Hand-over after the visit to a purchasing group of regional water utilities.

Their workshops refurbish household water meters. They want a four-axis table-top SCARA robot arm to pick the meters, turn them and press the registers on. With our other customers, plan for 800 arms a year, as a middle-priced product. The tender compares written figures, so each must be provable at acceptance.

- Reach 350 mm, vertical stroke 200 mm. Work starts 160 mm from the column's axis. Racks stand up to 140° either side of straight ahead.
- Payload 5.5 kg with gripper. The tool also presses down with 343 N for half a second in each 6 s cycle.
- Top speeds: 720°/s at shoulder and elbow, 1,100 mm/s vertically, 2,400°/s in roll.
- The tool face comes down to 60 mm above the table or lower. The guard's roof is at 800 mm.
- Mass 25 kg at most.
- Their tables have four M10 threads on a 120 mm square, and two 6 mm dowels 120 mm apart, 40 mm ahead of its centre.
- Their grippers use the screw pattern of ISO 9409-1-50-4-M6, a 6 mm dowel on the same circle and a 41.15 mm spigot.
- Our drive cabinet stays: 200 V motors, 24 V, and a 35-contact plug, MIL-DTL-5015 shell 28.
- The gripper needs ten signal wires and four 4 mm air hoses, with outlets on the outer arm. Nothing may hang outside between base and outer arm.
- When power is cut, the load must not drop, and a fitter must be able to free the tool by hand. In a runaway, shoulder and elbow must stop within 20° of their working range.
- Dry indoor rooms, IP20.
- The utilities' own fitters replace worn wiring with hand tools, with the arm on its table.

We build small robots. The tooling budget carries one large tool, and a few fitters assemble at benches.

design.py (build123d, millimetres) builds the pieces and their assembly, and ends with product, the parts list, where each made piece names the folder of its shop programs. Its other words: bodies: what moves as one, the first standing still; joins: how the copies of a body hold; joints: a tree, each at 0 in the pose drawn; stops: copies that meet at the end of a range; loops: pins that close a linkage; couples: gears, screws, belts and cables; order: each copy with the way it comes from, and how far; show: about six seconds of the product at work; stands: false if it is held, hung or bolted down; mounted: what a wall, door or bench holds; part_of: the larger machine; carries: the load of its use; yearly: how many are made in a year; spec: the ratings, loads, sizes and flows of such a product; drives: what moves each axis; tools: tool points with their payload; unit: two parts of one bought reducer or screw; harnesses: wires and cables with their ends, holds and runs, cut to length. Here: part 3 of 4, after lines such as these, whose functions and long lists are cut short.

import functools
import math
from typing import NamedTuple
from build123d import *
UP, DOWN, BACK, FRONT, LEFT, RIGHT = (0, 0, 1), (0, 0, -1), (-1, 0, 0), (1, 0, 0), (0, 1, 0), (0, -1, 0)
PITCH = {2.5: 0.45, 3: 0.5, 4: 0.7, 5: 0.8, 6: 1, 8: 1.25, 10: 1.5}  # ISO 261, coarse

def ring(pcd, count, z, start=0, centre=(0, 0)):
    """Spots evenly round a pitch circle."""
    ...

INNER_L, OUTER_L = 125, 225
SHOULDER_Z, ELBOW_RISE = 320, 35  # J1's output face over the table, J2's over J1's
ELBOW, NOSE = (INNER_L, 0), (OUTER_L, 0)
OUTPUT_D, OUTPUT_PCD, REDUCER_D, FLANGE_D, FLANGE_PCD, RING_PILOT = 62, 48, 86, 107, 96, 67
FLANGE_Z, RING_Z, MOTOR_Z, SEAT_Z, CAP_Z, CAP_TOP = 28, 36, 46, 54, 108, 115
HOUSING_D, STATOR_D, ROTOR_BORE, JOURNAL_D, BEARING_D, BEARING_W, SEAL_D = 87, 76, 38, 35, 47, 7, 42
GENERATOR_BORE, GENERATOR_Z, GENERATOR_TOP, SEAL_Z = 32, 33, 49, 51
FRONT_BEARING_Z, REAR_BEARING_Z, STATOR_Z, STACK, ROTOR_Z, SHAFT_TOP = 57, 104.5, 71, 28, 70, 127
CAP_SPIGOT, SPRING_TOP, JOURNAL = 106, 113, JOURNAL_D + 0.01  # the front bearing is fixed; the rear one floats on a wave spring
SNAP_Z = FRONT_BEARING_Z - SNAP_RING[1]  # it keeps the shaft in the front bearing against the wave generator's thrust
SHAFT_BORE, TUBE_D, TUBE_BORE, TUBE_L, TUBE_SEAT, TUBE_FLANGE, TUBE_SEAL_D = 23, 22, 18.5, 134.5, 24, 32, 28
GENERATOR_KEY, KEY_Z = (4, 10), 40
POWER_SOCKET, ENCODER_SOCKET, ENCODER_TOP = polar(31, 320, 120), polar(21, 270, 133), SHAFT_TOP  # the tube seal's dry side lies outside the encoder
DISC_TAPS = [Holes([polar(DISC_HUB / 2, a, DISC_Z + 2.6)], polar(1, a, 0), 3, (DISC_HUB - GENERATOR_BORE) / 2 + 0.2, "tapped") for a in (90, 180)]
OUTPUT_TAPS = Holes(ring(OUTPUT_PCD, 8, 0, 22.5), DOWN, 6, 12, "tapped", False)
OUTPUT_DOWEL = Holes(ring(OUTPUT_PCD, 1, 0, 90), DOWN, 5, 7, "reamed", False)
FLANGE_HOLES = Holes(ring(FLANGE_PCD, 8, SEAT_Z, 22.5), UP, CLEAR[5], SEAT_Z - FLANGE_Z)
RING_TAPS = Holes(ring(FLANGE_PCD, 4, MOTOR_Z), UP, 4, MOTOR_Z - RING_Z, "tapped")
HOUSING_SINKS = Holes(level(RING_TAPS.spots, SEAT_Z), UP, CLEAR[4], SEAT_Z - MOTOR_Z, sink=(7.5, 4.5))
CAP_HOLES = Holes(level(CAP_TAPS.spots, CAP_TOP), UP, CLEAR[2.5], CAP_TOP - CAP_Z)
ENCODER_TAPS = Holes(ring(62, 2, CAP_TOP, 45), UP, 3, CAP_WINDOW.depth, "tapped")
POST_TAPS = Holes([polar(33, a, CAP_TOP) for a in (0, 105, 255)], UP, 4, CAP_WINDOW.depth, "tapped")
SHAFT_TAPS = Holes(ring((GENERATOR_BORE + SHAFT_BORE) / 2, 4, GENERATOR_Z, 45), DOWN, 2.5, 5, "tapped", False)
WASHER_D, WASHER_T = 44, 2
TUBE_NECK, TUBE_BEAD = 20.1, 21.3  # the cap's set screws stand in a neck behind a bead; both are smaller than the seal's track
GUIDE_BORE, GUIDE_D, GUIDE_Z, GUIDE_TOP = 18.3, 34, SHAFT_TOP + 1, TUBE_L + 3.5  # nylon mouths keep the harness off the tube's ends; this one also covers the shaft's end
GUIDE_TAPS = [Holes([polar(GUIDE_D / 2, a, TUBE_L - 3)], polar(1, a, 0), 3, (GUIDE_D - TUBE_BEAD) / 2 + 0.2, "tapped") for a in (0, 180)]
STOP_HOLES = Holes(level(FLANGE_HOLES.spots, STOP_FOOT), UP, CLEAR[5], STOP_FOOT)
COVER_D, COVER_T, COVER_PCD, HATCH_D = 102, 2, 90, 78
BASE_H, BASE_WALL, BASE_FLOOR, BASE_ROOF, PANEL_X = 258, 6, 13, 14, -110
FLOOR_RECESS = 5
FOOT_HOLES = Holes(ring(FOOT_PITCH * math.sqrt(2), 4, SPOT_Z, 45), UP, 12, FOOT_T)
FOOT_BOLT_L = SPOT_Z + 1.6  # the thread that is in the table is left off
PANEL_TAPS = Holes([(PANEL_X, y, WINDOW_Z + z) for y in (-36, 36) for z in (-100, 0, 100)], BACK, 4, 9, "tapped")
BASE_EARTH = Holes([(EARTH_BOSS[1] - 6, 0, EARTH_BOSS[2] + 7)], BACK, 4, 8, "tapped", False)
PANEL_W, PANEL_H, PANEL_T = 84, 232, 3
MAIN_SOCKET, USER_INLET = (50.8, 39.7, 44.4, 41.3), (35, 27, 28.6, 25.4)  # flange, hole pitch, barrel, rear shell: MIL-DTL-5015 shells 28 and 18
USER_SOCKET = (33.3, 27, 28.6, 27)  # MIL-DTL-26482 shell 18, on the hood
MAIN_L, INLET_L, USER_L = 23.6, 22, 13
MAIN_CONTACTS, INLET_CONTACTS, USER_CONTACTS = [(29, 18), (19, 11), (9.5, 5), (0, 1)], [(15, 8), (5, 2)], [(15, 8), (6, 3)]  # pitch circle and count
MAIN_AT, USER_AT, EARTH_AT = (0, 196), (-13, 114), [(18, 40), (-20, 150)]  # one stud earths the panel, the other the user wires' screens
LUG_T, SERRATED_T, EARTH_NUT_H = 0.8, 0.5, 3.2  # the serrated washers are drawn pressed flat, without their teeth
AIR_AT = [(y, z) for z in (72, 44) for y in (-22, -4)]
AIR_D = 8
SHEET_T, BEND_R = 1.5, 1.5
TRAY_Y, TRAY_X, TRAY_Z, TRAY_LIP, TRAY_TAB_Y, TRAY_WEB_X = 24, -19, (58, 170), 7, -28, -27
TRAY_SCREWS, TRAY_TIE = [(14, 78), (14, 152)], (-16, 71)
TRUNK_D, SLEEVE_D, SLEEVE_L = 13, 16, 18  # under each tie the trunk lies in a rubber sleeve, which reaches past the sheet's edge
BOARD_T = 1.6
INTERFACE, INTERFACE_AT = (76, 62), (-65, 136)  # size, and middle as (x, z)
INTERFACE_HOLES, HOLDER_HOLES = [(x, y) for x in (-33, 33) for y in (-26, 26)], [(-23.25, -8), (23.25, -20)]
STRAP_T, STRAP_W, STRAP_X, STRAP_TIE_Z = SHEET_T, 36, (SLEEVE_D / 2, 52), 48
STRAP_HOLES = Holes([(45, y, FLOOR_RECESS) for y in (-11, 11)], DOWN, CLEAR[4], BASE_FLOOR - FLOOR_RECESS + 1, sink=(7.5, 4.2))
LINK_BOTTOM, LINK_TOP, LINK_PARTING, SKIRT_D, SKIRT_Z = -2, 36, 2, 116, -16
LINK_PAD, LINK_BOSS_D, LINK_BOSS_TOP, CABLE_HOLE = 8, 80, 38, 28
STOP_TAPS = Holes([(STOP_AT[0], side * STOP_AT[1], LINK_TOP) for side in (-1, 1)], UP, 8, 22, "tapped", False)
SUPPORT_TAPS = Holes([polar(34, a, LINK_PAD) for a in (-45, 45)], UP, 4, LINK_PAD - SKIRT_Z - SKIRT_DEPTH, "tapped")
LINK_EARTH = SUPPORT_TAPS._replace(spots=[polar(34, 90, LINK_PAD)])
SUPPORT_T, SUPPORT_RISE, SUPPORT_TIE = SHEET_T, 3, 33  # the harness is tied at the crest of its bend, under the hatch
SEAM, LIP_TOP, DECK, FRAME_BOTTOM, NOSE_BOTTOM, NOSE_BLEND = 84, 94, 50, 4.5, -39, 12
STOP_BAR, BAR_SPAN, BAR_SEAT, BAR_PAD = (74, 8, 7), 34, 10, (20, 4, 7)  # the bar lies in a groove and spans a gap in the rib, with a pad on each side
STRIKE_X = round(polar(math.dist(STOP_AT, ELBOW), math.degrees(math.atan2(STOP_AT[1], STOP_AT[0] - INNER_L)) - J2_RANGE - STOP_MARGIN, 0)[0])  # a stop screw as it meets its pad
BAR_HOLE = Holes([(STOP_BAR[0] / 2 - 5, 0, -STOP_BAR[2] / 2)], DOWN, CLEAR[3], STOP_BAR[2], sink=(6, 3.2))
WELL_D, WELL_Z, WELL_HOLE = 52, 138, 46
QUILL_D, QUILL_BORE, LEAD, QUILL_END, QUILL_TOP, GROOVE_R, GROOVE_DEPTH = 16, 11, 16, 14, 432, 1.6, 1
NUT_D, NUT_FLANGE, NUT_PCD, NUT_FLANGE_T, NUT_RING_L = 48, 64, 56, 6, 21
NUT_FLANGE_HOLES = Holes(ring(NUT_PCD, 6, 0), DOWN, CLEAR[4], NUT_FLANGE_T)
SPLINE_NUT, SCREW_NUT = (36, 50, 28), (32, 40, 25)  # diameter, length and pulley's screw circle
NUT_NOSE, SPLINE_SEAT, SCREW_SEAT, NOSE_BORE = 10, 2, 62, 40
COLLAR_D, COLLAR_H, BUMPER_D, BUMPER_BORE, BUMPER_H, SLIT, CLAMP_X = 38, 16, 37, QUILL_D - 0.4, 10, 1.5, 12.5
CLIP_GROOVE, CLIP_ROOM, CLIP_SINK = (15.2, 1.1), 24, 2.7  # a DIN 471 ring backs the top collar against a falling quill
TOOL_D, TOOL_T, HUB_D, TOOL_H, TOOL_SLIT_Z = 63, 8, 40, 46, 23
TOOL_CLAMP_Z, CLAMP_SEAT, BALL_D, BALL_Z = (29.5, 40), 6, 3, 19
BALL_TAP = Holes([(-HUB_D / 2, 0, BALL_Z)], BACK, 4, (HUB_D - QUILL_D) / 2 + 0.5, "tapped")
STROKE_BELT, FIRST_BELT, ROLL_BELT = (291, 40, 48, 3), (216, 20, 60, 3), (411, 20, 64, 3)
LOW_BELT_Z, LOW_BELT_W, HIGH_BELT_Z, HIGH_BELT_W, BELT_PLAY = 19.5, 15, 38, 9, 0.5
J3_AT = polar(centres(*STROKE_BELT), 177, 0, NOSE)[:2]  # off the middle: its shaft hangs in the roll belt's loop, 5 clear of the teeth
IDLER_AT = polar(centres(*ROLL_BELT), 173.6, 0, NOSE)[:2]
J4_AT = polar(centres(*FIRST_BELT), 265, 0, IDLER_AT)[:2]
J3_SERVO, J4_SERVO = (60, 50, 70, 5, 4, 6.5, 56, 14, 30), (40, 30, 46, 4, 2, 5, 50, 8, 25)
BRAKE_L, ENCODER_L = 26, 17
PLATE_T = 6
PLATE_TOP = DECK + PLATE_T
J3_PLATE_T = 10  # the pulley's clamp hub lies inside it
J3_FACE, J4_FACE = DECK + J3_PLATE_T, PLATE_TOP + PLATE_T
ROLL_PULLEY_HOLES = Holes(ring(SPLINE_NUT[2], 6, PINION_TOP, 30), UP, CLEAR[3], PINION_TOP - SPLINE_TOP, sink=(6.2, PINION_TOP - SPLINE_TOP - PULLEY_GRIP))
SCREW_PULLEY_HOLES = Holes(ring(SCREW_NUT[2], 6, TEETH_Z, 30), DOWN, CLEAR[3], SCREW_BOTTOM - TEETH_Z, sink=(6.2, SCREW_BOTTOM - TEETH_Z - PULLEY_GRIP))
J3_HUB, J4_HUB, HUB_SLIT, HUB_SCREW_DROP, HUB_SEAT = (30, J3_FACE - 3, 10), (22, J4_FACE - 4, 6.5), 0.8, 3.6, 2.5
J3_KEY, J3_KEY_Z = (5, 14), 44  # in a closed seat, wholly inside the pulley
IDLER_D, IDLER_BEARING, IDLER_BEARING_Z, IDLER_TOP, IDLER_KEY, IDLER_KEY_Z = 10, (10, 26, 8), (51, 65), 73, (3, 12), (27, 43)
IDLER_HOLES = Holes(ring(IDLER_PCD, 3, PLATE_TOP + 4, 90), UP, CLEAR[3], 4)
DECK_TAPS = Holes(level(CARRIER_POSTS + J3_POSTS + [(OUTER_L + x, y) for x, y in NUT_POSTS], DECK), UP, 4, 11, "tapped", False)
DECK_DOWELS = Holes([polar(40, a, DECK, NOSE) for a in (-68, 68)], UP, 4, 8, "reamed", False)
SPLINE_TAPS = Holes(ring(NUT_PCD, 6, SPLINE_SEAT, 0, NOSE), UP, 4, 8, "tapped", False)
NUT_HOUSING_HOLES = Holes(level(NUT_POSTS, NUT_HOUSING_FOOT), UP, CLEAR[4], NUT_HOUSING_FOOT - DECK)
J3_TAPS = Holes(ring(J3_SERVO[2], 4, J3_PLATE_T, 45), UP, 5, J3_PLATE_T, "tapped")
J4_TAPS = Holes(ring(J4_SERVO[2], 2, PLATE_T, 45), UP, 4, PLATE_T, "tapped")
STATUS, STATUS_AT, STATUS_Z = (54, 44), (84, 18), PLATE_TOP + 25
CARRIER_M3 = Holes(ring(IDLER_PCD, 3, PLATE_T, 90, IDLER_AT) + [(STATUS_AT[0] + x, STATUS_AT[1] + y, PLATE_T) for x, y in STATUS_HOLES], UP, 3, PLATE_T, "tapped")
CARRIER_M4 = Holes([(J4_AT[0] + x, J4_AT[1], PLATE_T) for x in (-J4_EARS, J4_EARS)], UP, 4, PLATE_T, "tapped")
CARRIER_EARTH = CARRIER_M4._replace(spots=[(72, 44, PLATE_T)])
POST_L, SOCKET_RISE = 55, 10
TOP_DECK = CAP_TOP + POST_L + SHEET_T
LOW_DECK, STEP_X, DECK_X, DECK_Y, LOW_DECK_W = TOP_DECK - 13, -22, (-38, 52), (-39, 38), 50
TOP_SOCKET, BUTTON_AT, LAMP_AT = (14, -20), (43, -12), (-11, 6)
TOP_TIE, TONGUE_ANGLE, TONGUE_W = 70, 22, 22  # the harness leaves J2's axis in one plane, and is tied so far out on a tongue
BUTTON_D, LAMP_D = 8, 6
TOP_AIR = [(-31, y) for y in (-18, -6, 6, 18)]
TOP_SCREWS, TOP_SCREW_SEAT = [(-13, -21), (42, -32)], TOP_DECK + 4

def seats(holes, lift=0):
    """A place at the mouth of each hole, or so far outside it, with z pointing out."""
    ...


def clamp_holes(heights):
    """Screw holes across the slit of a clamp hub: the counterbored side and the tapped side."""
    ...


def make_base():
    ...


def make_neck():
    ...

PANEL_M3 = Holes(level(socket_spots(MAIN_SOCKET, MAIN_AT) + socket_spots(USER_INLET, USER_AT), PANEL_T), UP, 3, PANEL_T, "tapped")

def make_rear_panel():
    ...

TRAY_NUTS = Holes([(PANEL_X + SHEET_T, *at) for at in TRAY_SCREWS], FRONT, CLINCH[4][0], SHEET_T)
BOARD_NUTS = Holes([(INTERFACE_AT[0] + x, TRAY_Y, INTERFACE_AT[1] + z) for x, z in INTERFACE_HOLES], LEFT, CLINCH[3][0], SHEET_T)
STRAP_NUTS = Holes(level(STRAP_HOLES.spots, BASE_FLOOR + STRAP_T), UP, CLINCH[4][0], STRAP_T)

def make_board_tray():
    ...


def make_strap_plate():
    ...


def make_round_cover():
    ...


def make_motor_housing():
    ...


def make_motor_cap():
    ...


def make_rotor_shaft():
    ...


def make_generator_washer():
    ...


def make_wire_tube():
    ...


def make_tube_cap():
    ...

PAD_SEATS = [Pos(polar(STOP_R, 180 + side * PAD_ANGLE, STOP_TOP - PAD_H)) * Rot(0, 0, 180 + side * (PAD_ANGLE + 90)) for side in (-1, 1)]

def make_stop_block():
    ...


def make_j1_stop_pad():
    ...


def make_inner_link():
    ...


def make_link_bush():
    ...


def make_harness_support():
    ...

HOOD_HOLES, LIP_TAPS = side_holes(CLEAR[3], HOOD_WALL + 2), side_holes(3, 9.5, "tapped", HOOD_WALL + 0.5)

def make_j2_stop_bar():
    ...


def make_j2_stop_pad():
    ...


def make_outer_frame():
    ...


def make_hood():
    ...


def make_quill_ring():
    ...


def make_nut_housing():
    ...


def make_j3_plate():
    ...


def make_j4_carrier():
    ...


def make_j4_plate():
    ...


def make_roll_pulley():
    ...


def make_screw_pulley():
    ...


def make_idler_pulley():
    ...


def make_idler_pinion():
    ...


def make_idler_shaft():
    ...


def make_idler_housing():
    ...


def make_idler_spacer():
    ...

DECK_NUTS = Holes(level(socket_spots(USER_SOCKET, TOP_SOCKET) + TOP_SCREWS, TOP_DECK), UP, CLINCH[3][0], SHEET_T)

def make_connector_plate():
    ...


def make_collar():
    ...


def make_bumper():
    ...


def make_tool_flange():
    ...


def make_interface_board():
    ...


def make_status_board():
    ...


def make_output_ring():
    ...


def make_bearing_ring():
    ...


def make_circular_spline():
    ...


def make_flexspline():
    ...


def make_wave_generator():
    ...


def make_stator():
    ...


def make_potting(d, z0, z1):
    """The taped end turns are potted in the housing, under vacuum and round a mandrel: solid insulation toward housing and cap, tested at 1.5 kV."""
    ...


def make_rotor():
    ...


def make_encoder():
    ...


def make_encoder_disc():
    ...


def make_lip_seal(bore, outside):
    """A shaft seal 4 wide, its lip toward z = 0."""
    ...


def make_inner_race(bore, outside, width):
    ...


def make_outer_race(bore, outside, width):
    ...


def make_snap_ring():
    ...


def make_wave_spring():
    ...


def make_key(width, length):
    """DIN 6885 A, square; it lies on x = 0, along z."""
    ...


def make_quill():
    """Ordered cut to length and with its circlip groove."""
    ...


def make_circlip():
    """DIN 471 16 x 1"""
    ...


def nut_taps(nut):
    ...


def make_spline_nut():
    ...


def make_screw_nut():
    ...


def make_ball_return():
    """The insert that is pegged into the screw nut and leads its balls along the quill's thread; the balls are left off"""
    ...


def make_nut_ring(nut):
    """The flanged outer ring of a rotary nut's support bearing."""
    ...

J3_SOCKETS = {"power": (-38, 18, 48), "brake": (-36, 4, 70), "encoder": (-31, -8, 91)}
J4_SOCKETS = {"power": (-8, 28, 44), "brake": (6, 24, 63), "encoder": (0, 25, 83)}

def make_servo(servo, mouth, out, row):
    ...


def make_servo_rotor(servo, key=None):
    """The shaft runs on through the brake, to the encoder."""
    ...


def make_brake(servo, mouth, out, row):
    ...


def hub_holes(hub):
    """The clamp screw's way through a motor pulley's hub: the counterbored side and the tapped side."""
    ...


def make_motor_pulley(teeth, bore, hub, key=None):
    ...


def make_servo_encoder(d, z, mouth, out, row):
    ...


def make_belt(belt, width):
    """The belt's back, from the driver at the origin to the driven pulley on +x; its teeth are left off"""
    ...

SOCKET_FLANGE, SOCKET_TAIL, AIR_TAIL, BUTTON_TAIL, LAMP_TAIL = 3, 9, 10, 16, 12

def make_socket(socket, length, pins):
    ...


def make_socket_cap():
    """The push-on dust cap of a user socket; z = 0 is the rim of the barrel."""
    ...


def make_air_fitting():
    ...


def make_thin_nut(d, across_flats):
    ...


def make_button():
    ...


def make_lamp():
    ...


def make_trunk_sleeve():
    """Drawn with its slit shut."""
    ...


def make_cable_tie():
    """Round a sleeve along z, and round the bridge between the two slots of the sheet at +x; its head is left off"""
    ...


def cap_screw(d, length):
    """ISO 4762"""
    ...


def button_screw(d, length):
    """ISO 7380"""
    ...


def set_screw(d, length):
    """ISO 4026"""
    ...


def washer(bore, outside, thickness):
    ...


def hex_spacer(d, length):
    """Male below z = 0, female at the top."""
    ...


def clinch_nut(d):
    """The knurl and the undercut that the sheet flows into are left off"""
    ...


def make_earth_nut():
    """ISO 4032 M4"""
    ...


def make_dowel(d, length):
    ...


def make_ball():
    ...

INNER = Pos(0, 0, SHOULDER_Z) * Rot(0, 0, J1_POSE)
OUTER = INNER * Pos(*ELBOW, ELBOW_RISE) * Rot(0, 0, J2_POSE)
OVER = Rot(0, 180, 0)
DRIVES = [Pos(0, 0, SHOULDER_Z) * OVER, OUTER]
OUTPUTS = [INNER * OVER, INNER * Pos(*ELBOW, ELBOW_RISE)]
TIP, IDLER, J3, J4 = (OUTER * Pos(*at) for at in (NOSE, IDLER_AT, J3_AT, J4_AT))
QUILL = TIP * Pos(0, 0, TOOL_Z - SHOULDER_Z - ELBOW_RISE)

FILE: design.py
SPLINE, SCREW = TIP * Pos(0, 0, SPLINE_SEAT + NUT_FLANGE_T) * OVER, TIP * Pos(0, 0, SCREW_SEAT)
J3_MOTOR, J4_MOTOR = J3 * Pos(0, 0, J3_FACE), J4 * Pos(0, 0, J4_FACE)
PANEL = Plane.YZ.offset(PANEL_X - PANEL_T).location
COLLARS = [QUILL * Pos(0, 0, z) for z in (TOOL_H, QUILL_TOP - COLLAR_H)]
BOARD_GAP = 8
# Each earth lug lies against a serrated washer. On the panel's studs one nut fixes the stud, and a second the lug.
EARTH_SEATS = [INNER * seats(LINK_EARTH)[0], OUTER * seats(CARRIER_EARTH, DECK)[0], seats(BASE_EARTH)[0]]

STUDS, STUD_LUG = [PANEL * Pos(*at, PANEL_T) for at in EARTH_AT], SERRATED_T + EARTH_NUT_H
BASE_BOARD = Plane((INTERFACE_AT[0], TRAY_Y - SHEET_T - BOARD_GAP, INTERFACE_AT[1]), x_dir=FRONT, z_dir=RIGHT).location


def point(place, *at):
    """A point of a link, in the product's frame."""
    return [round(v, 3) for v in (place * Pos(*at)).position]


def way(place, direction):
    """A direction of a link, in the product's frame."""
    return [round(v, 6) for v in (place * Pos(*direction)).position - place.position]


def on_panel(at, lift=0):
    """A place on the rear panel's outer face, z pointing out."""
    return PANEL * Pos(*at, -lift) * OVER


USER_SOCKETS = [on_panel(USER_AT), OUTER * Pos(*TOP_SOCKET, TOP_DECK + SOCKET_RISE)]
AIR_FITTINGS = [*map(on_panel, AIR_AT), *(OUTER * Pos(*at, LOW_DECK) for at in TOP_AIR)]
TONGUE = OUTER * Rot(0, 0, TONGUE_ANGLE)
# Where the trunk is tied, as (the sheet, frame, the sleeve's middle, the way to the sheet, the trunk's way)
TRUNK_TIES = {"tray tie": ("Board tray-1", Pos(), (TRAY_X - SHEET_T - SLEEVE_D / 2, *TRAY_TIE), FRONT, UP),
              "base tie": ("Strap plate-1", Pos(), (0, 0, STRAP_TIE_Z), FRONT, UP),
              "link tie": ("Harness support-1", INNER, (SUPPORT_TIE, 0, LINK_PAD + SUPPORT_RISE + SUPPORT_T + SLEEVE_D / 2), DOWN, FRONT),
              "top tie": ("Connector plate-1", TONGUE, (TOP_TIE, 0, TOP_DECK - SHEET_T - SLEEVE_D / 2), UP, FRONT)}
SLEEVES = [frame * Plane(at, x_dir=to_sheet, z_dir=along).location for _, frame, at, to_sheet, along in TRUNK_TIES.values()]


def belt_place(driver, driven, z):
    return OUTER * Pos(*driver, z) * Rot(0, 0, math.degrees(math.atan2(driven[1] - driver[1], driven[0] - driver[0])))


def each(places, piece, *within):
    """A copy of the piece at each place, or at each of several spots within each place."""
    return [place * spot * piece for place in places for spot in within or [Pos()]]


if __name__ == "__main__":
    bearing = (JOURNAL_D, BEARING_D, BEARING_W)
    journals = [Pos(0, 0, z) for z in (FRONT_BEARING_Z, REAR_BEARING_Z)]
    idler_journals = [Pos(0, 0, z) for z in IDLER_BEARING_Z]
    stop_seat = Pos(0, 0, SHOULDER_Z - FLANGE_Z)
    bar_place = OUTER * Pos(STRIKE_X, 0, BAR_SEAT - STOP_BAR[2] / 2)
    slot_seats = seats(DECK_TAPS, PLATE_T)[:4] + seats(DECK_TAPS, J3_PLATE_T)[4:8] + seats(CARRIER_M4, DECK + PLATE_T)
    status_seats = [OUTER * s for s in seats(CARRIER_M3, DECK)[3:]]
    board_seats = [BASE_BOARD * Pos(*s) for s in INTERFACE_HOLES]
    covers = [Pos(0, 0, FLOOR_RECESS) * Rot(180, 0, 0), INNER * Pos(0, 0, LINK_TOP - COVER_T) * Rot(0, 0, 180), INNER * Pos(*ELBOW, LINK_BOTTOM + COVER_T) * Rot(180, 0, 0)]
    ball_x = -(QUILL_D / 2 - GROOVE_DEPTH + BALL_D / 2)

    assembly = Compound(children=[
        Pos() * make_base(),  # Base-1
        *each(seats(FOOT_HOLES), washer(10.5, 18, 1.6)),  # Foot washer
        *each(seats(FOOT_HOLES, 1.6), cap_screw(10, FOOT_BOLT_L)),  # Foot bolt
        Pos() * make_neck(),  # Neck-1
        *each(covers, make_round_cover()),  # Round cover
        *each(covers, button_screw(4, 8), *map(Pos, ring(COVER_PCD, 3, COVER_T))),  # Cover screw
        stop_seat * make_stop_block(),  # Stop block-1
        *each([stop_seat], cap_screw(5, 50), *seats(STOP_HOLES)),  # J1 flange screw
        *each([stop_seat], make_j1_stop_pad(), *PAD_SEATS),  # J1 stop pad
        Pos() * make_strap_plate(),  # Strap plate-1
        *each(seats(STRAP_HOLES, -STRAP_HOLES.sink[1]), cap_screw(4, 8)),  # Strap screw
        *each(SLEEVES, make_trunk_sleeve()),  # Trunk sleeve
        *each(SLEEVES, make_cable_tie()),  # Cable tie

        PANEL * make_rear_panel(),  # Rear panel-1
        *each(seats(PANEL_TAPS, PANEL_T), button_screw(4, 10)),  # Panel screw
        on_panel(MAIN_AT) * make_socket(MAIN_SOCKET, MAIN_L, MAIN_CONTACTS),  # Amplifier socket-1
        USER_SOCKETS[0] * make_socket(USER_INLET, INLET_L, INLET_CONTACTS),  # User inlet-1
        USER_SOCKETS[1] * make_socket(USER_SOCKET, USER_L, USER_CONTACTS),  # User socket-1
        *each([place * Pos(0, 0, length) for place, length in zip(USER_SOCKETS, (INLET_L, USER_L))], make_socket_cap()),  # Socket cap
        *each([on_panel(s[:2], SOCKET_FLANGE) for s in PANEL_M3.spots], button_screw(3, 6)),  # Socket screw
        *each([OUTER], button_screw(3, 6), *seats(DECK_NUTS, SOCKET_RISE + SOCKET_FLANGE)[:4]),  # Socket screw
        *each(AIR_FITTINGS, make_air_fitting()),  # Air fitting
        *each([*(on_panel(at, -PANEL_T - 2) for at in AIR_AT), *(OUTER * Pos(*at, LOW_DECK - SHEET_T - 2) for at in TOP_AIR)], make_thin_nut(AIR_D, 10)),  # Fitting nut
        *each(map(on_panel, EARTH_AT), cap_screw(4, 16)),  # Earth screw
        *each(STUDS, make_earth_nut(), Pos(0, 0, SERRATED_T), Pos(0, 0, STUD_LUG + LUG_T + SERRATED_T)),  # Earth nut
        *each(EARTH_SEATS, washer(4.3, 8, SERRATED_T)),  # Earth washer
        *each(STUDS, washer(4.3, 8, SERRATED_T), Pos(), Pos(0, 0, STUD_LUG + LUG_T)),  # Earth washer
        EARTH_SEATS[2] * Pos(0, 0, SERRATED_T + LUG_T) * cap_screw(4, 8),  # Base earth screw-1
        Pos() * make_board_tray(),  # Board tray-1
        *each(seats(TRAY_NUTS) + seats(STRAP_NUTS), clinch_nut(4)),  # Clinch nut
        *each(seats(BOARD_NUTS) + [OUTER * seat * OVER for seat in seats(DECK_NUTS, -SHEET_T)], clinch_nut(3)),  # Small clinch nut
        *each(map(on_panel, TRAY_SCREWS), button_screw(4, 8)),  # Tray screw
        *each(board_seats, hex_spacer(3, BOARD_GAP), Pos(0, 0, -BOARD_GAP)),  # Interface spacer
        BASE_BOARD * make_interface_board(),  # Interface board-1
        *each(board_seats, button_screw(3, 6), Pos(0, 0, BOARD_T)),  # Board screw

        *each(DRIVES, make_motor_housing()),  # Motor housing
        *each(DRIVES, make_stator()),  # Stator
        *each(DRIVES, make_potting(STATOR_D - 2, FRONT_BEARING_Z + BEARING_W, STATOR_Z)),  # Front potting
        *each(DRIVES, make_potting(STATOR_D, STATOR_Z + STACK, CAP_SPIGOT - 0.1)),  # Rear potting
        *each(DRIVES, make_rotor()),  # Rotor
        *each(DRIVES, make_rotor_shaft()),  # Rotor shaft
        *each(DRIVES, make_inner_race(*bearing), *journals),  # Motor bearing inner
        *each(DRIVES, make_outer_race(*bearing), *journals),  # Motor bearing outer
        *each(DRIVES, make_snap_ring(), Pos(0, 0, SNAP_Z)),  # Snap ring
        *each(DRIVES, make_lip_seal(JOURNAL_D, SEAL_D), Pos(0, 0, SEAL_Z)),  # Shaft seal
        *each(DRIVES, make_lip_seal(TUBE_D, TUBE_SEAL_D), Pos(0, 0, SHAFT_TOP - 4)),  # Tube seal
        *each(DRIVES, make_wave_spring(), Pos(0, 0, REAR_BEARING_Z + BEARING_W)),  # Wave spring
        *each(DRIVES, make_motor_cap()),  # Motor cap
        *each(DRIVES, cap_screw(2.5, 12), *seats(CAP_HOLES)),  # Cap screw
        *each(DRIVES, make_encoder()),  # Encoder
        *each(DRIVES, make_encoder_disc()),  # Encoder disc
        *each(DRIVES, set_screw(3, 4), *[seats(tap)[0] for tap in DISC_TAPS]),  # Disc set screw
        *each(DRIVES, cap_screw(3, 8), *seats(ENCODER_TAPS, 2)),  # Encoder screw
        *each(DRIVES, make_key(*GENERATOR_KEY), Pos(GENERATOR_BORE / 2 - 0.6 * GENERATOR_KEY[0], 0, KEY_Z)),  # Generator key
        *each(DRIVES, make_wave_generator()),  # Wave generator
        *each(DRIVES, make_generator_washer(), Pos(0, 0, GENERATOR_Z - WASHER_T)),  # Generator washer
        *each(DRIVES, button_screw(2.5, 6), *seats(SHAFT_TAPS, WASHER_T)),  # Generator screw
        *each(DRIVES, make_circular_spline()),  # Circular spline
        *each(DRIVES, make_bearing_ring()),  # Bearing ring
        *each(OUTPUTS, make_flexspline()),  # Flexspline
        *each(OUTPUTS, make_output_ring()),  # Output ring
        *each(DRIVES, Torus(RING_PILOT / 2 + 0.75, 0.75), Pos(0, 0, MOTOR_Z + 0.6)),  # Housing O-ring
        *each(DRIVES, cap_screw(4, 12), *seats(HOUSING_SINKS, -HOUSING_SINKS.sink[1])),  # Ring screw
        *each(OUTPUTS, make_wire_tube()),  # Wire tube
        *each(OUTPUTS, make_tube_cap()),  # Tube cap
        *each(OUTPUTS, set_screw(3, 6), *[seats(tap, 6 - (GUIDE_D - TUBE_NECK) / 2)[0] for tap in GUIDE_TAPS]),  # Tube cap screw
        *each(OUTPUTS, make_link_bush(), OVER),  # Link bush
        *each(OUTPUTS, Torus(TUBE_SEAT / 2 + 0.75, 0.75), Pos(0, 0, 3.1)),  # Tube O-ring
        *each(OUTPUTS, make_dowel(5, 12), *seats(OUTPUT_DOWEL, -OUTPUT_DOWEL.depth)),  # Output dowel
        *each(OUTPUTS, cap_screw(6, 16), *seats(OUTPUT_TAPS, LINK_PAD)),  # Output screw

        INNER * make_inner_link(),  # Inner link-1
        *each([INNER], cap_screw(8, 20), *seats(STOP_TAPS)),  # J2 stop screw
        *each([INNER], washer(4.3, 8, SUPPORT_RISE), *seats(SUPPORT_TAPS)),  # Support sleeve
        INNER * Pos(0, 0, LINK_PAD + SUPPORT_RISE) * make_harness_support(),  # Harness support-1
        *each([INNER], cap_screw(4, 12), *seats(SUPPORT_TAPS, SUPPORT_RISE + SUPPORT_T)),  # Support screw
        *each(EARTH_SEATS[:2], cap_screw(4, 8), Pos(0, 0, SERRATED_T + LUG_T)),  # Link earth screw

        OUTER * make_outer_frame(),  # Outer frame-1
        bar_place * make_j2_stop_bar(),  # J2 stop bar-1
        bar_place * seats(BAR_HOLE, -BAR_HOLE.sink[1])[0] * cap_screw(3, 10),  # Stop bar screw-1
        *each([bar_place * Pos(0, side * (STOP_BAR[1] + BAR_PAD[1]) / 2) for side in (-1, 1)], make_j2_stop_pad()),  # J2 stop pad
        *each([OUTER], make_dowel(4, 16), *seats(DECK_DOWELS, -DECK_DOWELS.depth)),  # Nut housing dowel
        *each([OUTER], cap_screw(5, 35), *seats(FLANGE_HOLES)),  # J2 flange screw
        SPLINE * make_spline_nut(),  # Spline nut-1
        SPLINE * make_nut_ring(SPLINE_NUT),  # Spline nut ring-1
        SCREW * make_screw_nut(),  # Screw nut-1
        SCREW * make_ball_return(),  # Ball return-1
        SCREW * make_nut_ring(SCREW_NUT),  # Screw nut ring-1
        *each([OUTER], cap_screw(4, 12), *seats(SPLINE_TAPS, NUT_FLANGE_T)),  # Nut flange screw
        *each([SCREW], cap_screw(4, 12), *seats(NUT_FLANGE_HOLES)),  # Nut flange screw
        TIP * make_nut_housing(),  # Nut housing-1
        *each([TIP], cap_screw(4, 20), *seats(NUT_HOUSING_HOLES)),  # Nut housing screw
        TIP * make_roll_pulley(),  # Roll pulley-1
        TIP * make_screw_pulley(),  # Screw pulley-1
        *each([TIP], cap_screw(3, 16), *[seat for holes in (ROLL_PULLEY_HOLES, SCREW_PULLEY_HOLES) for seat in seats(holes, -holes.sink[1])]),  # Pulley screw

        J3 * Pos(0, 0, DECK) * make_j3_plate(),  # J3 plate-1
        J3_MOTOR * make_servo(J3_SERVO, J3_SOCKETS["power"], BACK, LEFT),  # J3 motor-1
        J3_MOTOR * make_servo_rotor(J3_SERVO, J3_KEY),  # J3 rotor-1
        J3_MOTOR * make_brake(J3_SERVO, J3_SOCKETS["brake"], BACK, LEFT),  # J3 brake-1
        J3_MOTOR * make_servo_encoder(48, J3_SERVO[6] + BRAKE_L, J3_SOCKETS["encoder"], BACK, LEFT),  # J3 encoder-1
        *each([J3], cap_screw(5, 16), *seats(J3_TAPS, DECK + J3_SERVO[5])),  # J3 motor screw
        J3 * make_motor_pulley(STROKE_BELT[1], J3_SERVO[7], J3_HUB, J3_KEY),  # J3 pulley-1
        J3 * Pos(J3_SERVO[7] / 2 - 0.6 * J3_KEY[0], 0, J3_KEY_Z) * make_key(*J3_KEY),  # J3 key-1
        *each([place * seats(hub_holes(hub)[0], HUB_SEAT - hub[0] / 2)[0] for place, hub in ((J3, J3_HUB), (J4, J4_HUB))], cap_screw(3, 10)),  # Hub screw
        belt_place(J3_AT, NOSE, HIGH_BELT_Z) * make_belt(STROKE_BELT, HIGH_BELT_W),  # Stroke belt-1

        OUTER * Pos(0, 0, DECK) * make_j4_carrier(),  # J4 carrier-1
        J4 * Pos(0, 0, PLATE_TOP) * make_j4_plate(),  # J4 plate-1
        *each([OUTER], washer(4.3, 9, 0.8), *slot_seats),  # Slot washer
        *each([OUTER * s for s in slot_seats[:4]], cap_screw(4, 16), Pos(0, 0, 0.8)),  # Deck screw
        *each([OUTER * s for s in slot_seats[4:8]], cap_screw(4, 20), Pos(0, 0, 0.8)),  # J3 plate screw
        *each([OUTER * s for s in slot_seats[8:]], cap_screw(4, 12), Pos(0, 0, 0.8)),  # J4 plate screw
        J4_MOTOR * make_servo(J4_SERVO, J4_SOCKETS["power"], LEFT, FRONT),  # J4 motor-1
        J4_MOTOR * make_servo_rotor(J4_SERVO),  # J4 rotor-1
        J4_MOTOR * make_brake(J4_SERVO, J4_SOCKETS["brake"], LEFT, FRONT),  # J4 brake-1
        J4_MOTOR * make_servo_encoder(36, J4_SERVO[6] + BRAKE_L, J4_SOCKETS["encoder"], LEFT, FRONT),  # J4 encoder-1
        *each([J4], cap_screw(4, 10), *seats(J4_TAPS, PLATE_TOP + J4_SERVO[5])),  # J4 motor screw
        J4 * make_motor_pulley(FIRST_BELT[1], J4_SERVO[7], J4_HUB),  # J4 pulley-1
        belt_place(J4_AT, IDLER_AT, HIGH_BELT_Z) * make_belt(FIRST_BELT, HIGH_BELT_W),  # First belt-1
        IDLER * make_idler_shaft(),  # Idler shaft-1
        IDLER * make_idler_pulley(),  # Idler pulley-1
        IDLER * make_idler_pinion(),  # Idler pinion-1
        *each([IDLER * Pos(IDLER_D / 2 - 0.6 * IDLER_KEY[0], 0, z) for z in IDLER_KEY_Z], make_key(*IDLER_KEY)),  # Idler key
        IDLER * make_idler_housing(),  # Idler housing-1
        *each([IDLER], cap_screw(3, 10), *seats(IDLER_HOLES)),  # Idler housing screw
        *each([IDLER], make_inner_race(*IDLER_BEARING), *idler_journals),  # Idler bearing inner
        *each([IDLER], make_outer_race(*IDLER_BEARING), *idler_journals),  # Idler bearing outer
        IDLER * Pos(0, 0, IDLER_BEARING_Z[0] + IDLER_BEARING[2]) * make_idler_spacer(),  # Idler spacer-1
        IDLER * Pos(0, 0, IDLER_TOP) * washer(6.4, 12, 1.6),  # Idler washer-1
        IDLER * Pos(0, 0, IDLER_TOP + 1.6) * button_screw(6, 12),  # Idler end screw-1
        belt_place(IDLER_AT, NOSE, LOW_BELT_Z) * make_belt(ROLL_BELT, LOW_BELT_W),  # Roll belt-1

        *each(status_seats, hex_spacer(3, STATUS_Z - PLATE_TOP)),  # Status spacer
        OUTER * Pos(*STATUS_AT, STATUS_Z) * make_status_board(),  # Status board-1
        *each(status_seats, button_screw(3, 6), Pos(0, 0, STATUS_Z - PLATE_TOP + BOARD_T)),  # Board screw
        *each([OUTER], hex_spacer(4, POST_L), *seats(POST_TAPS)),  # Plate spacer
        OUTER * make_connector_plate(),  # Connector plate-1
        *each([OUTER], button_screw(4, 8), *seats(POST_TAPS, TOP_DECK - CAP_TOP)),  # Plate screw
        *each([OUTER], hex_spacer(3, SOCKET_RISE), *seats(DECK_NUTS)[:4]),  # Socket spacer
        OUTER * Pos(*BUTTON_AT, TOP_DECK) * make_button(),  # Brake button-1
        OUTER * Pos(*BUTTON_AT, TOP_DECK - SHEET_T - 2) * make_thin_nut(BUTTON_D, 10),  # Button nut-1
        OUTER * Pos(*LAMP_AT, TOP_DECK) * make_lamp(),  # Status lamp-1
        OUTER * Pos(*LAMP_AT, TOP_DECK - SHEET_T - 2) * make_thin_nut(LAMP_D, 8),  # Lamp nut-1
        OUTER * make_hood(),  # Hood-1
        TIP * Pos(0, 0, WELL_Z) * make_quill_ring(),  # Quill ring-1
        *each([OUTER], button_screw(3, 8), *[seats(holes, -0.05)[0] for holes in HOOD_HOLES]),  # Hood side screw
        *each([OUTER * Pos(*at, TOP_SCREW_SEAT) for at in TOP_SCREWS], cap_screw(3, 8)),  # Hood top screw

        QUILL * make_quill(),  # Quill-1
        *each(COLLARS, make_collar()),  # Collar
        QUILL * Pos(0, 0, QUILL_TOP - CLIP_SINK) * make_circlip(),  # Quill circlip-1
        *each(COLLARS, cap_screw(4, 16), *seats(clamp_holes([COLLAR_H / 2])[0], CLAMP_SEAT - HUB_D / 2)),  # Clamp screw
        *each([COLLARS[0] * Pos(0, 0, COLLAR_H), COLLARS[1] * Pos(0, 0, -BUMPER_H)], make_bumper()),  # Bumper
        QUILL * make_tool_flange(),  # Tool flange-1
        *each([QUILL], cap_screw(4, 16), *seats(clamp_holes(TOOL_CLAMP_Z)[0], CLAMP_SEAT - HUB_D / 2)),  # Clamp screw
        QUILL * Pos(ball_x, 0, BALL_Z) * make_ball(),  # Locating ball-1
        QUILL * seats(BALL_TAP, -ball_x + BALL_D / 2 + 10 - HUB_D / 2)[0] * set_screw(4, 10),  # Ball set screw-1
    ])


# Wiring. The servo amplifiers and the stop circuit, which cuts them and lets the brakes fall in, are in a cabinet of their own.
# Rails: 200 V three-phase from one amplifier a motor (J1 and J2 2.6 A, 7.8 A peak; J3 1.6 A, 4.8 A; J4 0.9 A, 2.7 A), each with its earth;
#        base, rear panel, inner link and outer link each have an earth wire from the amplifier socket, and a screw of their own on bare metal;
#        24 V 0.1 A from the cabinet, fused 0.5 A on the interface board; 5 V 0.35 A from that board's 1 A converter;
#        3.6 V from its cell, or from two supercapacitors while the cell is changed, for the encoders' turn counts;
#        24 V 0.55 A for the brakes alone, from the cabinet's stop circuit, fused 1 A on the interface board.
# Motors J1 to J4: amplifier socket, panel loom, then for J2 to J4 a plug pair and the trunk; a plug on each motor.
# Encoders: one RS-485 bus from the amplifier socket; J1 by its lead from the interface board, J2 to J4 by the trunk and their leads from the status board.
#        Its screen runs from the socket through every plug, and is earthed by a plated mounting hole of each board.
# J3 and J4 brakes: 0.3 and 0.25 A between BRAKE and BRAKE_RET. Each channel of the stop circuit breaks one of the two by a force-guided relay, and the
#        cabinet reads their current back; the status board clamps the coils at 36 V. Nothing in the arm can hold them open.
# Release box, in place of the cabinet's plug: 24 V from its cells to contacts 29 (+) and 30 while its button is held; 9 to 11 are joined, and 13 to 15,
#        which shorts the windings of J3 and J4.
# Button: the cabinet's BUTTON input, which frees the brakes only on a new press, with motor power off. Lamp: the cabinet's LAMP line, by the status board.
# For the user's gripper: five pairs and four air hoses from the rear panel to the crown of the hood. The pairs' screens are earthed on the panel only.
# The sockets are soldered on the bench, to looms of their own. The trunk is a wear part with plugs at both ends; its upper ones pass the wire tubes
# one by one, before the hoses, and the user pairs' housing goes on after. All its wires and jackets are for 600 V, and every signal runs in a screened pair.
# Across J1 and J2 its members lie loose in cable grease, and each twists alone, along the stretch that lies on the axis: 155 degrees in 270 mm at J1
# and 145 in 146 mm at J2, or 575 and 990 degrees a metre. The wires bear 2500 and the pairs, 1.8 across with spiral screens, 1100.
# The hoses are of the soft grade for robots: 990 degrees a metre shear their skin by 3.5%, where their rated R8 bend strains it by 25%.

PHASES = {"U": "red", "V": "white", "W": "black", "PE": "green-yellow"}
MOTOR_AMPS = {"J1": 2.6, "J2": 2.6, "J3": 1.6, "J4": 0.9}
ENCODER_CORES = {"+5V": "red", "GND": "black", "SD+": "blue", "SD-": "violet", "VBAT": "brown"}
USER_COLOURS = ["brown", "red", "orange", "yellow", "green", "blue", "violet", "grey", "white", "black"]
FIXED = Pos()


def end(on, by, place, at, out, row=None, **more):
    return {"on": on, "by": by, "at": point(place, *at), "out": way(place, out), **({"row": way(place, row)} if row else {}), **more}


def hold(place, at, along, **more):
    return {"at": point(place, *at), "along": way(place, along), **more}


def solder_cups(on, place, contacts):
    """The back of a round socket."""
    spots = [spot for pcd, count in contacts for spot in ring(pcd, count, -SOCKET_TAIL)]
    return end(on, "solder", place, (0, 0, -SOCKET_TAIL), DOWN, pins={str(n): point(place, *spot) for n, spot in enumerate(spots, 1)})


def screened(a, pin_a, b, pin_b, *cores):
    """A thin screened pair on three pins in a row; a core is (net, colour, amps)."""
    return {"kind": "2x0.08 screened twisted pair, PTFE robot cable, spiral screen, 600 V jacket", "d": 1.8, "from": a, "to": b,
            "cores": [[net, str(pin_a + k), str(pin_b + k), colour, amps] for k, (net, colour, amps) in enumerate([*cores, ("SHIELD", "screen", 0)])]}


def lug(on, place, z, out):
    """A ring lug so far up the axis of an earth screw."""
    return {"on": on, "by": "ring M4", "at": point(place, 0, 0, z), "out": list(out), "row": way(place, UP)}


# Inline plug pairs as (the sheet that they are taped to, kind, frame, place, the way to the trunk, row)
PAIRS = {"power": ("Board tray-1", "Micro-Fit 2x7", FIXED, (-68, TRAY_Y - SHEET_T - 5, 74), DOWN, FRONT),
         "user in": ("Board tray-1", "DF11 2x8", FIXED, (-90, TRAY_Y - SHEET_T - 3.5, 74), DOWN, FRONT),
         "user out": ("Connector plate-1", "DF11 2x8", OUTER, (47, -23, TOP_DECK - SHEET_T - 9), FRONT, UP)}


def inline(pair, side, **more):
    """The trunk's half of a plug pair (side 1), or the loom's (-1)."""
    on, by, place, at, out, row = PAIRS[pair]
    return end(on, by, place, at, [side * v for v in out], row, **more)


def motor_wires(joint, source, first):
    return [[f"{joint} {phase}", f"{source}.{first + n}", f"{joint}.{n + 1}", f"AWG22 PTFE flex 600 V {colour}", MOTOR_AMPS[joint] * (phase != "PE")]
            for n, (phase, colour) in enumerate(PHASES.items())]


USER_CORES = [(f"USER {n}", colour, 0.5) for n, colour in enumerate(USER_COLOURS, 1)]
USER_WIRES = [[net, f"socket.{k + 1}", f"plug.{k + 1 + k // 2}", f"AWG28 PTFE flex 600 V {colour}", amps] for k, (net, colour, amps) in enumerate(USER_CORES)]


def brake_lead(joint, ref, socket, amps, *run):
    return {"name": f"{joint} brake lead", "after": "@outer link", "ends": {"board": {"board": "Status board-1", "ref": ref, "keyed": f"sleeve marked {joint}"}, "brake": socket},
            "runs": [{"via": ["board", *run, "brake"], "cover": "twisted"}],
            "wires": [["BRAKE", "board.1", "brake.1", "AWG24 PTFE orange", amps], ["BRAKE_RET", "board.2", "brake.2", "AWG24 PTFE yellow", amps]]}


def encoder_lead(joint, after, board, ref, socket, *run, **holds):
    return {"name": f"{joint} encoder lead", "after": after, "ends": {"board": {"board": board, "ref": ref, "keyed": f"sleeve marked {joint}"}, "encoder": socket},
            "holds": holds, "runs": [{"via": ["board", *run, "encoder"], "cover": "twisted"}],
            "wires": [[net, f"board.{n}", f"encoder.{n}", f"AWG26 PTFE {colour}", 0.1] for n, (net, colour) in enumerate(ENCODER_CORES.items(), 1)]}

CONTROL_CORES = [("+24V_IN", "red", 0.1), ("GND", "black", 0.1), ("BRAKE_IN", "orange", 0.55), ("BRAKE_RET", "yellow", 0.55), ("LAMP", "grey", 0.01), ("BUTTON", "white", 0.01)]
BUS_PAIR = [(net, ENCODER_CORES[net], 0.05) for net in ("SD+", "SD-")]
ARM_PAIRS = [BUS_PAIR, *([(net, ENCODER_CORES[net], amps) for net in (rail, "GND")] for rail, amps in (("+5V", 0.25), ("VBAT", 0.01))), CONTROL_CORES[4:]]
EARTH_WIRE, MAIN_EARTH_WIRE = "AWG20 PTFE flex 600 V green-yellow", "AWG16 PTFE flex 600 V green-yellow"
ARM_POWER = [*motor_wires("J2", "power", 1), *motor_wires("J3", "power", 5), *motor_wires("J4", "power", 9),
             ["PE", "power.13", "inner earth.1", EARTH_WIRE], ["PE", "power.14", "outer earth.1", EARTH_WIRE]]
PANEL_LOOM = {
    "name": "Panel loom", "after": "Tray screw-2",
    "ends": {
        "amp": solder_cups("Amplifier socket-1", on_panel(MAIN_AT), MAIN_CONTACTS),
        "earth": lug("Earth screw-1", STUDS[0], STUD_LUG, UP),
        "base earth": {**lug("Base earth screw-1", EARTH_SEATS[2], SERRATED_T, LEFT), "after": "Base earth screw-1"},
        "in": {"board": "Interface board-1", "ref": "J1"}, "power": inline("power", -1),
        "J1": end("Stator-1", "Micro-Fit 2x2", DRIVES[0], POWER_SOCKET, UP, FRONT, after="Plate screw-3"),
    },
    "holds": {"fork": hold(FIXED, (-70, -20, 182), (0.3, -0.3, -1)), "tape": hold(FIXED, (-101, TRAY_Y - SHEET_T - 0.8, 80), DOWN, by="tape", on="Board tray-1")},
    "runs": [["amp", 43, "fork", 125, point(FIXED, -64, -14, 115), "power"], ["fork", 160, point(FIXED, -44, -30, 122), "J1"], ["fork", 38, "in"],
             ["fork", 135, point(FIXED, -72, -16, 125), point(FIXED, -92, 12, 98), "tape", 32, "earth"],
             # The base stays earthed while the panel is drawn out.
             ["fork", 150, point(FIXED, -56, -16, 164), point(FIXED, -50, 4, 182), point(FIXED, -68, 28, 196), point(FIXED, -88, 28, 216), "base earth"]],
    "wires": [
        *motor_wires("J1", "amp", 1), *[[net, f"amp.{n}", pin, *kind] for n, (net, pin, _, *kind) in enumerate(ARM_POWER, 5)],
        ["PE", "amp.19", "base earth.1", MAIN_EARTH_WIRE], ["PE", "amp.20", "earth.1", MAIN_EARTH_WIRE],
        *[[net, f"amp.{26 + n}", f"in.{n}", f"AWG26 PTFE 600 V {colour}", amps] for n, (net, colour, amps) in enumerate(CONTROL_CORES, 1)],
    ],
    "cables": [screened("amp", 33, "in", 7, *BUS_PAIR)],
}
TRUNK = {
    "name": "Trunk", "after": "Cable tie-4",
    "ends": {
        "power": inline("power", 1, mates="Panel loom.power"),
        "user in": inline("user in", 1, mates="Inlet loom.plug"), "user out": inline("user out", 1, mates="Crown loom.plug", fitted_in_place=True),
        "inner earth": lug("Link earth screw-1", EARTH_SEATS[0], SERRATED_T, way(INNER, FRONT)),
        "outer earth": lug("Link earth screw-2", EARTH_SEATS[1], SERRATED_T, way(OUTER, FRONT)),
        "out": {"board": "Interface board-1", "ref": "J2"}, "status": {"board": "Status board-1", "ref": "J1"},
        "J2": end("Stator-2", "Micro-Fit 2x2", DRIVES[1], POWER_SOCKET, UP, FRONT, keyed="sleeve marked J2"),
        "J3": end("J3 motor-1", "Micro-Fit 2x2", J3_MOTOR, J3_SOCKETS["power"], BACK, LEFT, keyed="sleeve marked J3"),
        "J4": end("J4 motor-1", "Micro-Fit 2x2", J4_MOTOR, J4_SOCKETS["power"], LEFT, FRONT, keyed="sleeve marked J4"),
        **{f"air {n}": end(f"Air fitting-{n}", "fitting", place, (0, 0, -AIR_TAIL), DOWN) for n, place in enumerate(AIR_FITTINGS, 1)},
    },
    "holds": {
        "lower fork": hold(FIXED, (-52, -14, 38), (1, 0, 0.15)),
        **{name: hold(frame, at, along, by=f"Trunk sleeve-{n}") for n, (name, (_, frame, at, _, along)) in enumerate(TRUNK_TIES.items(), 1)},
        "top fork": hold(TONGUE, (TOP_TIE + 22, 0, 160.5), (1, -0.1, -0.25)),
        "air fork": hold(OUTER, (-5, 44, 122), (-1, -0.25, 0)),
    },
    "runs": [
        ["tray tie", 46, "lower fork", 50, "power"], ["user in", 70, "lower fork"], ["out", 125, point(FIXED, -76, -22, 110), "lower fork"],
        # This loop and the slack in J1's two leads let panel and tray come out 90 mm, for the cell, the board and the plugs.
        {"via": ["tray tie", 208, point(FIXED, -17, -30, 103), point(FIXED, -2, -43, 70), point(FIXED, -2, -22, 21), "base tie"], "cover": "ties"},
        *[[f"air {n}", length, "lower fork"] for n, length in enumerate((67, 67, 54, 55), 1)],
        ["base tie", 314, point(DRIVES[0], 0, 0, GUIDE_TOP), point(INNER, 2, 0, -40), point(INNER, 0, 0, -2), point(INNER, 8, 0, 15), "link tie"],
        ["link tie", 326, point(INNER, INNER_L - 32, 0, 10), point(OUTER, 0, 0, 5), point(OUTER, 0, 0, TUBE_L), point(TONGUE, 30, 0, 161), "top tie"],
        ["top tie", 22, "top fork"],
        ["link tie", 75, point(INNER, 46, 12, 21), point(INNER, 32, 32, 13), "inner earth"], ["top fork", 130, point(OUTER, 108, 42, 110), "outer earth"],
        ["top fork", 75, "status"], ["top fork", 70, "J3"], ["top fork", 70, "J4"],
        ["top fork", 120, point(OUTER, 96, 16, 152), point(OUTER, 62, 6, 150), "J2"], ["top fork", 100, point(OUTER, 102, 8, 163), point(OUTER, 80, -19, 164), "user out"],
        ["top fork", 148, point(OUTER, 101, 37, 140), point(OUTER, 78, 43, 122), point(OUTER, 30, 47, 122), "air fork"],
        *[["air fork", length, f"air {n}"] for n, length in enumerate((87, 75, 63, 52), 5)],
    ],
    "wires": [
        *ARM_POWER,
        ["BRAKE", "out.13", "status.13", "AWG26 PTFE flex 600 V orange", 0.55], ["BRAKE_RET", "out.14", "status.14", "AWG26 PTFE flex 600 V yellow", 0.55],
    ],
    "cables": [
        *[{"kind": "soft PU hose 4x2.5, 89 Shore A", "d": 4, "from": f"air {n}", "to": f"air {n + 4}"} for n in range(1, 5)],
        *[screened("out", 3 * k + 1, "status", 3 * k + 1, *pair) for k, pair in enumerate(ARM_PAIRS)],
        *[screened("user in", 3 * k + 1, "user out", 3 * k + 1, *USER_CORES[2 * k:2 * k + 2]) for k in range(5)],
    ],
}
HARNESSES = [
    PANEL_LOOM, TRUNK,
    {"name": "Inlet loom", "after": "Tray screw-2",
     "ends": {"socket": solder_cups("User inlet-1", USER_SOCKETS[0], INLET_CONTACTS), "plug": inline("user in", -1), "screens": lug("Earth screw-2", STUDS[1], STUD_LUG, LEFT)},
     "runs": [["socket", 60, "plug"], ["screens", 95, "plug"]],
     # The five drain wires together fill the lug's 0.5 to 1.5 mm2 barrel.
     "wires": [*USER_WIRES, *[["SHIELD", f"plug.{3 * k}", "screens.1", "AWG26 PTFE green", 0] for k in range(1, 6)]]},
    {"name": "Crown loom", "after": "User socket-1",
     "ends": {"socket": solder_cups("User socket-1", USER_SOCKETS[1], USER_CONTACTS), "plug": inline("user out", -1)},
     "runs": [["socket", 45, point(OUTER, 22, -22, 156), "plug"]],
     # The eleventh contact carries the screens on to the gripper's cable; the five wires fill a third of its size 16 solder cup.
     "wires": [*USER_WIRES, *[["SHIELD", f"plug.{3 * k}", "socket.11", "AWG28 PTFE green", 0] for k in range(1, 6)]]},
    encoder_lead("J1", "Plate screw-3", "Interface board-1", "J3", end("Encoder-1", "JST PH 5", DRIVES[0], ENCODER_SOCKET, UP, FRONT), 170, point(FIXED, -28, -20, 120), point(FIXED, -8, -42, 140)),
    encoder_lead("J2", "@outer link", "Status board-1", "J2", end("Encoder-2", "JST PH 5", OUTER, ENCODER_SOCKET, UP, FRONT), 65, "tie", 65,
                 tie=hold(OUTER, (POST_TAPS.spots[0][0], -4.8, 132), UP, tie="Plate spacer-1")),
    encoder_lead("J3", "@outer link", "Status board-1", "J3", end("J3 encoder-1", "JST PH 5", J3_MOTOR, J3_SOCKETS["encoder"], BACK, LEFT), 85),
    encoder_lead("J4", "@outer link", "Status board-1", "J4", end("J4 encoder-1", "JST PH 5", J4_MOTOR, J4_SOCKETS["encoder"], LEFT, FRONT), 65),
    brake_lead("J3", "J5", end("J3 brake-1", "JST XH 2", J3_MOTOR, J3_SOCKETS["brake"], BACK, LEFT), 0.3, 70),
    brake_lead("J4", "J7", end("J4 brake-1", "JST XH 2", J4_MOTOR, J4_SOCKETS["brake"], LEFT, FRONT), 0.25, 60),
    {"name": "Button and lamp lead", "after": "Plate screw-3",
     "ends": {"board": {"board": "Status board-1", "ref": "J6"},
              "button": end("Brake button-1", "solder", OUTER, (*BUTTON_AT, TOP_DECK - BUTTON_TAIL), DOWN, LEFT, pitch=3),
              "lamp": end("Status lamp-1", "solder", OUTER, (*LAMP_AT, TOP_DECK - LAMP_TAIL), DOWN, LEFT, pitch=2.5)},
     "holds": {"fork": hold(OUTER, (54, 12, 122), (-0.5, 0, 1))},
     "runs": [["board", 35, "fork", 50, "button"], ["fork", 100, point(OUTER, 15, 28, 136), point(OUTER, -8, 18, 142), "lamp"]],
     "wires": [["BUTTON", "board.1", "button.1", "AWG26 PTFE white", 0.01], ["GND", "board.2", "button.2", "AWG26 PTFE black", 0.01],
               ["LAMP_A", "board.3", "lamp.1", "AWG26 PTFE grey", 0.01], ["GND", "board.4", "lamp.2", "AWG26 PTFE black", 0.01]]},
]


# Pieces

def made(name, material, finish):
    return {name: {"folder": name.lower().replace(" ", "_"), "material": material, "finish": finish}}


def bought(name, what, finish="blackened steel", **more):
    return {name: {"bought": what, "finish": finish, **more}}


def threads(*patterns):
    return [{"male": False, "d": h.d, "pitch": PITCH[h.d], "from": list(s), "to": list(Vector(s) - Vector(h.out) * h.depth)} for h in patterns for s in h.spots]


def thread(male, d, pitch, z0, z1):
    return {"male": male, "d": d, "pitch": pitch, "from": [0, 0, z0], "to": [0, 0, z1]}


def spacer(name, d, length):
    return bought(name, f"hexagon spacer M{d} x {length}, male-female", "nickel", material="steel",
                  threads=[thread(True, d, PITCH[d], 0, -6), thread(False, d, PITCH[d], length, length - 7)])


WHITE, CAST, BAR, PLATE = "#f2f2f0 paint", "aluminium A356", "aluminium 6061-T6", "steel DC01"
REDUCER = "strain wave reducer size 25, 50:1, hollow cup type with sealed crossed roller bearing, greased for life"
FRAMELESS = "frameless servo motor 76 x 28, 200 V 400 W, 0.9 N m rated, 2.8 N m peak"
KIT_ENCODER = "hollow-shaft absolute encoder, 17 bit, battery-backed multiturn, RS-485 bus, 5 V, code disc on a 32 mm hub"
POTTING = "epoxy potting resin, class F, 15 kV/mm"
BALL_SCREW = "ball screw spline shaft 16 x 16 with rotary ball screw nut"
BALL_SPLINE = "rotary ball spline nut 16 with support bearing"
J3_UNIT = "AC servo motor 200 V 200 W, 0.64 N m, keyed shaft, with 24 V spring-applied 1.3 N m brake and absolute encoder"
J4_UNIT = "AC servo motor 200 V 100 W, 0.32 N m, with 24 V spring-applied 0.32 N m brake and absolute encoder"
PIECES = {
    **made("Base", CAST, WHITE), **made("Neck", BAR, WHITE), **made("Round cover", "aluminium 5052-H32", "#e6e7e8 paint"),
    **made("Rear panel", PLATE, "zinc steel"), **made("Strap plate", PLATE, "zinc steel"), **made("Board tray", PLATE, "zinc steel"),
    **made("Stop block", "alloy steel 42CrMo4", "blackened steel"), **made("J1 stop pad", "TPU", "black rubber"), **made("J2 stop pad", "TPU", "black rubber"),
    **made("J2 stop bar", "stainless steel 304", "stainless steel"), **made("Tube cap", "PA6", "white plastic"), **made("Link bush", "PA6", "white plastic"),
    **made("Motor housing", BAR, "aluminium"), **made("Motor cap", BAR, "aluminium"), **made("Rotor shaft", "alloy steel 42CrMo4", "steel"),
    **made("Generator washer", PLATE, "steel"), **made("Wire tube", "stainless steel 420", "stainless steel"),
    **made("Inner link", CAST, WHITE), **made("Harness support", PLATE, "zinc steel"),
    **made("Outer frame", CAST, WHITE), **made("Hood", "ABS V0", "#f2f2f0 plastic"), **made("Quill ring", "ABS", "#8c8f92 plastic"),
    **made("Nut housing", BAR, "aluminium"), **made("J3 plate", BAR, "aluminium"), **made("J4 carrier", BAR, "aluminium"), **made("J4 plate", BAR, "aluminium"),
    **made("Roll pulley", BAR, "aluminium"), **made("Screw pulley", BAR, "aluminium"), **made("Idler pulley", BAR, "aluminium"), **made("Idler pinion", BAR, "aluminium"),
    **made("Idler shaft", "alloy steel 42CrMo4", "blackened steel"), **made("Idler housing", BAR, "aluminium"), **made("Idler spacer", "stainless steel 303", "stainless steel"),
    **made("Connector plate", PLATE, "zinc steel"), **made("Interface board", "FR4", "green plastic"), **made("Status board", "FR4", "green plastic"),
    **made("Collar", "steel C45", "zinc steel"), **made("Bumper", "rubber NBR", "#85888b rubber"), **made("Tool flange", "steel C45", "blackened steel"),

    **bought("Circular spline", REDUCER, "steel", material="steel", grams=440, threads=threads(RING_TAPS)),
    **bought("Bearing ring", REDUCER, material="steel", grams=560),
    **bought("Output ring", REDUCER, "steel", material="steel", grams=340, threads=threads(OUTPUT_TAPS)),
    **bought("Flexspline", REDUCER, "steel", material="steel", grams=40),
    **bought("Wave generator", REDUCER, "steel", material="steel", grams=120),
    **bought("Stator", FRAMELESS, "copper", material="steel", grams=620),
    **bought("Rotor", FRAMELESS, "nickel", material="steel", grams=150),
    **bought("Encoder", KIT_ENCODER, "black plastic", material="PBT-GF30", grams=30),
    **bought("Encoder disc", KIT_ENCODER, "aluminium", material="aluminium", grams=10, threads=threads(*DISC_TAPS)),
    **bought("Front potting", POTTING, "black plastic", material="epoxy resin", grams=9), **bought("Rear potting", POTTING, "black plastic", material="epoxy resin", grams=11),
    **bought("Motor bearing inner", "ball bearing 6807 2RS C3, 35 x 47 x 7", "steel", material="steel", grams=11),
    **bought("Motor bearing outer", "ball bearing 6807 2RS C3, 35 x 47 x 7", "steel", material="steel", grams=18),
    **bought("Idler bearing inner", "BEARING 6000", "steel"), **bought("Idler bearing outer", "BEARING 6000", "steel"),
    **bought("Wave spring", "wave spring washer 40 x 46.5 x 0.4 for ball bearings, 3 high when free", "steel", material="spring steel", flexible=True),
    **bought("Snap ring", "snap ring (circlip without lugs) for shafts WR 35, 2.3 x 1.5", material="spring steel", flexible=True),
    **bought("Quill circlip", "circlip DIN 471 16 x 1", material="spring steel", flexible=True),
    **bought("Shaft seal", "lip seal 35 x 42 x 4", "black rubber", material="rubber FKM", grams=4),
    **bought("Tube seal", "lip seal 22 x 28 x 4", "black rubber", material="rubber FKM", grams=2),
    **bought("Housing O-ring", "ORING 67x1.5", "black rubber", material="rubber NBR"), **bought("Tube O-ring", "ORING 24x1.5", "black rubber", material="rubber NBR"),
    **bought("Generator key", "parallel key DIN 6885 A 4 x 4 x 10", "steel", material="steel"),
    **bought("J3 key", "parallel key DIN 6885 A 5 x 5 x 14", "steel", material="steel"),
    **bought("Idler key", "parallel key DIN 6885 A 3 x 3 x 12", "steel", material="steel"),
    **bought("Quill", BALL_SCREW, "steel", material="steel", grams=320),
    **bought("Screw nut", BALL_SCREW, "steel", material="steel", grams=198, threads=threads(nut_taps(SCREW_NUT))),
    **bought("Ball return", BALL_SCREW, "steel", material="steel", grams=12),
    **bought("Screw nut ring", BALL_SCREW, "steel", material="steel", grams=170),
    **bought("Spline nut", BALL_SPLINE, "steel", material="steel", grams=270, threads=threads(nut_taps(SPLINE_NUT))),
    **bought("Spline nut ring", BALL_SPLINE, "steel", material="steel", grams=150),
    **bought("J3 motor", J3_UNIT, "black paint", material="aluminium", grams=640), **bought("J3 rotor", J3_UNIT, "steel", material="steel", grams=200),
    **bought("J3 brake", J3_UNIT, "zinc steel", material="steel", grams=400), **bought("J3 encoder", J3_UNIT, "black plastic", material="PBT-GF30", grams=50),
    **bought("J4 motor", J4_UNIT, "black paint", material="aluminium", grams=330), **bought("J4 rotor", J4_UNIT, "steel", material="steel", grams=80),
    **bought("J4 brake", J4_UNIT, "zinc steel", material="steel", grams=200), **bought("J4 encoder", J4_UNIT, "black plastic", material="PBT-GF30", grams=40),
    **bought("J3 pulley", "flanged timing pulley 3GT, 40 teeth, for a 9 mm belt, clamp hub, bore 14 with keyway", "aluminium", material="aluminium", threads=threads(hub_holes(J3_HUB)[1])),
    **bought("J4 pulley", "flanged timing pulley 3GT, 20 teeth, for a 9 mm belt, clamp hub, bore 8", "aluminium", material="aluminium", threads=threads(hub_holes(J4_HUB)[1])),
    **bought("Stroke belt", "toothed belt 291-3GT-9", "black rubber", material="rubber CR", grams=7),
    **bought("First belt", "toothed belt 216-3GT-9", "black rubber", material="rubber CR", grams=5),
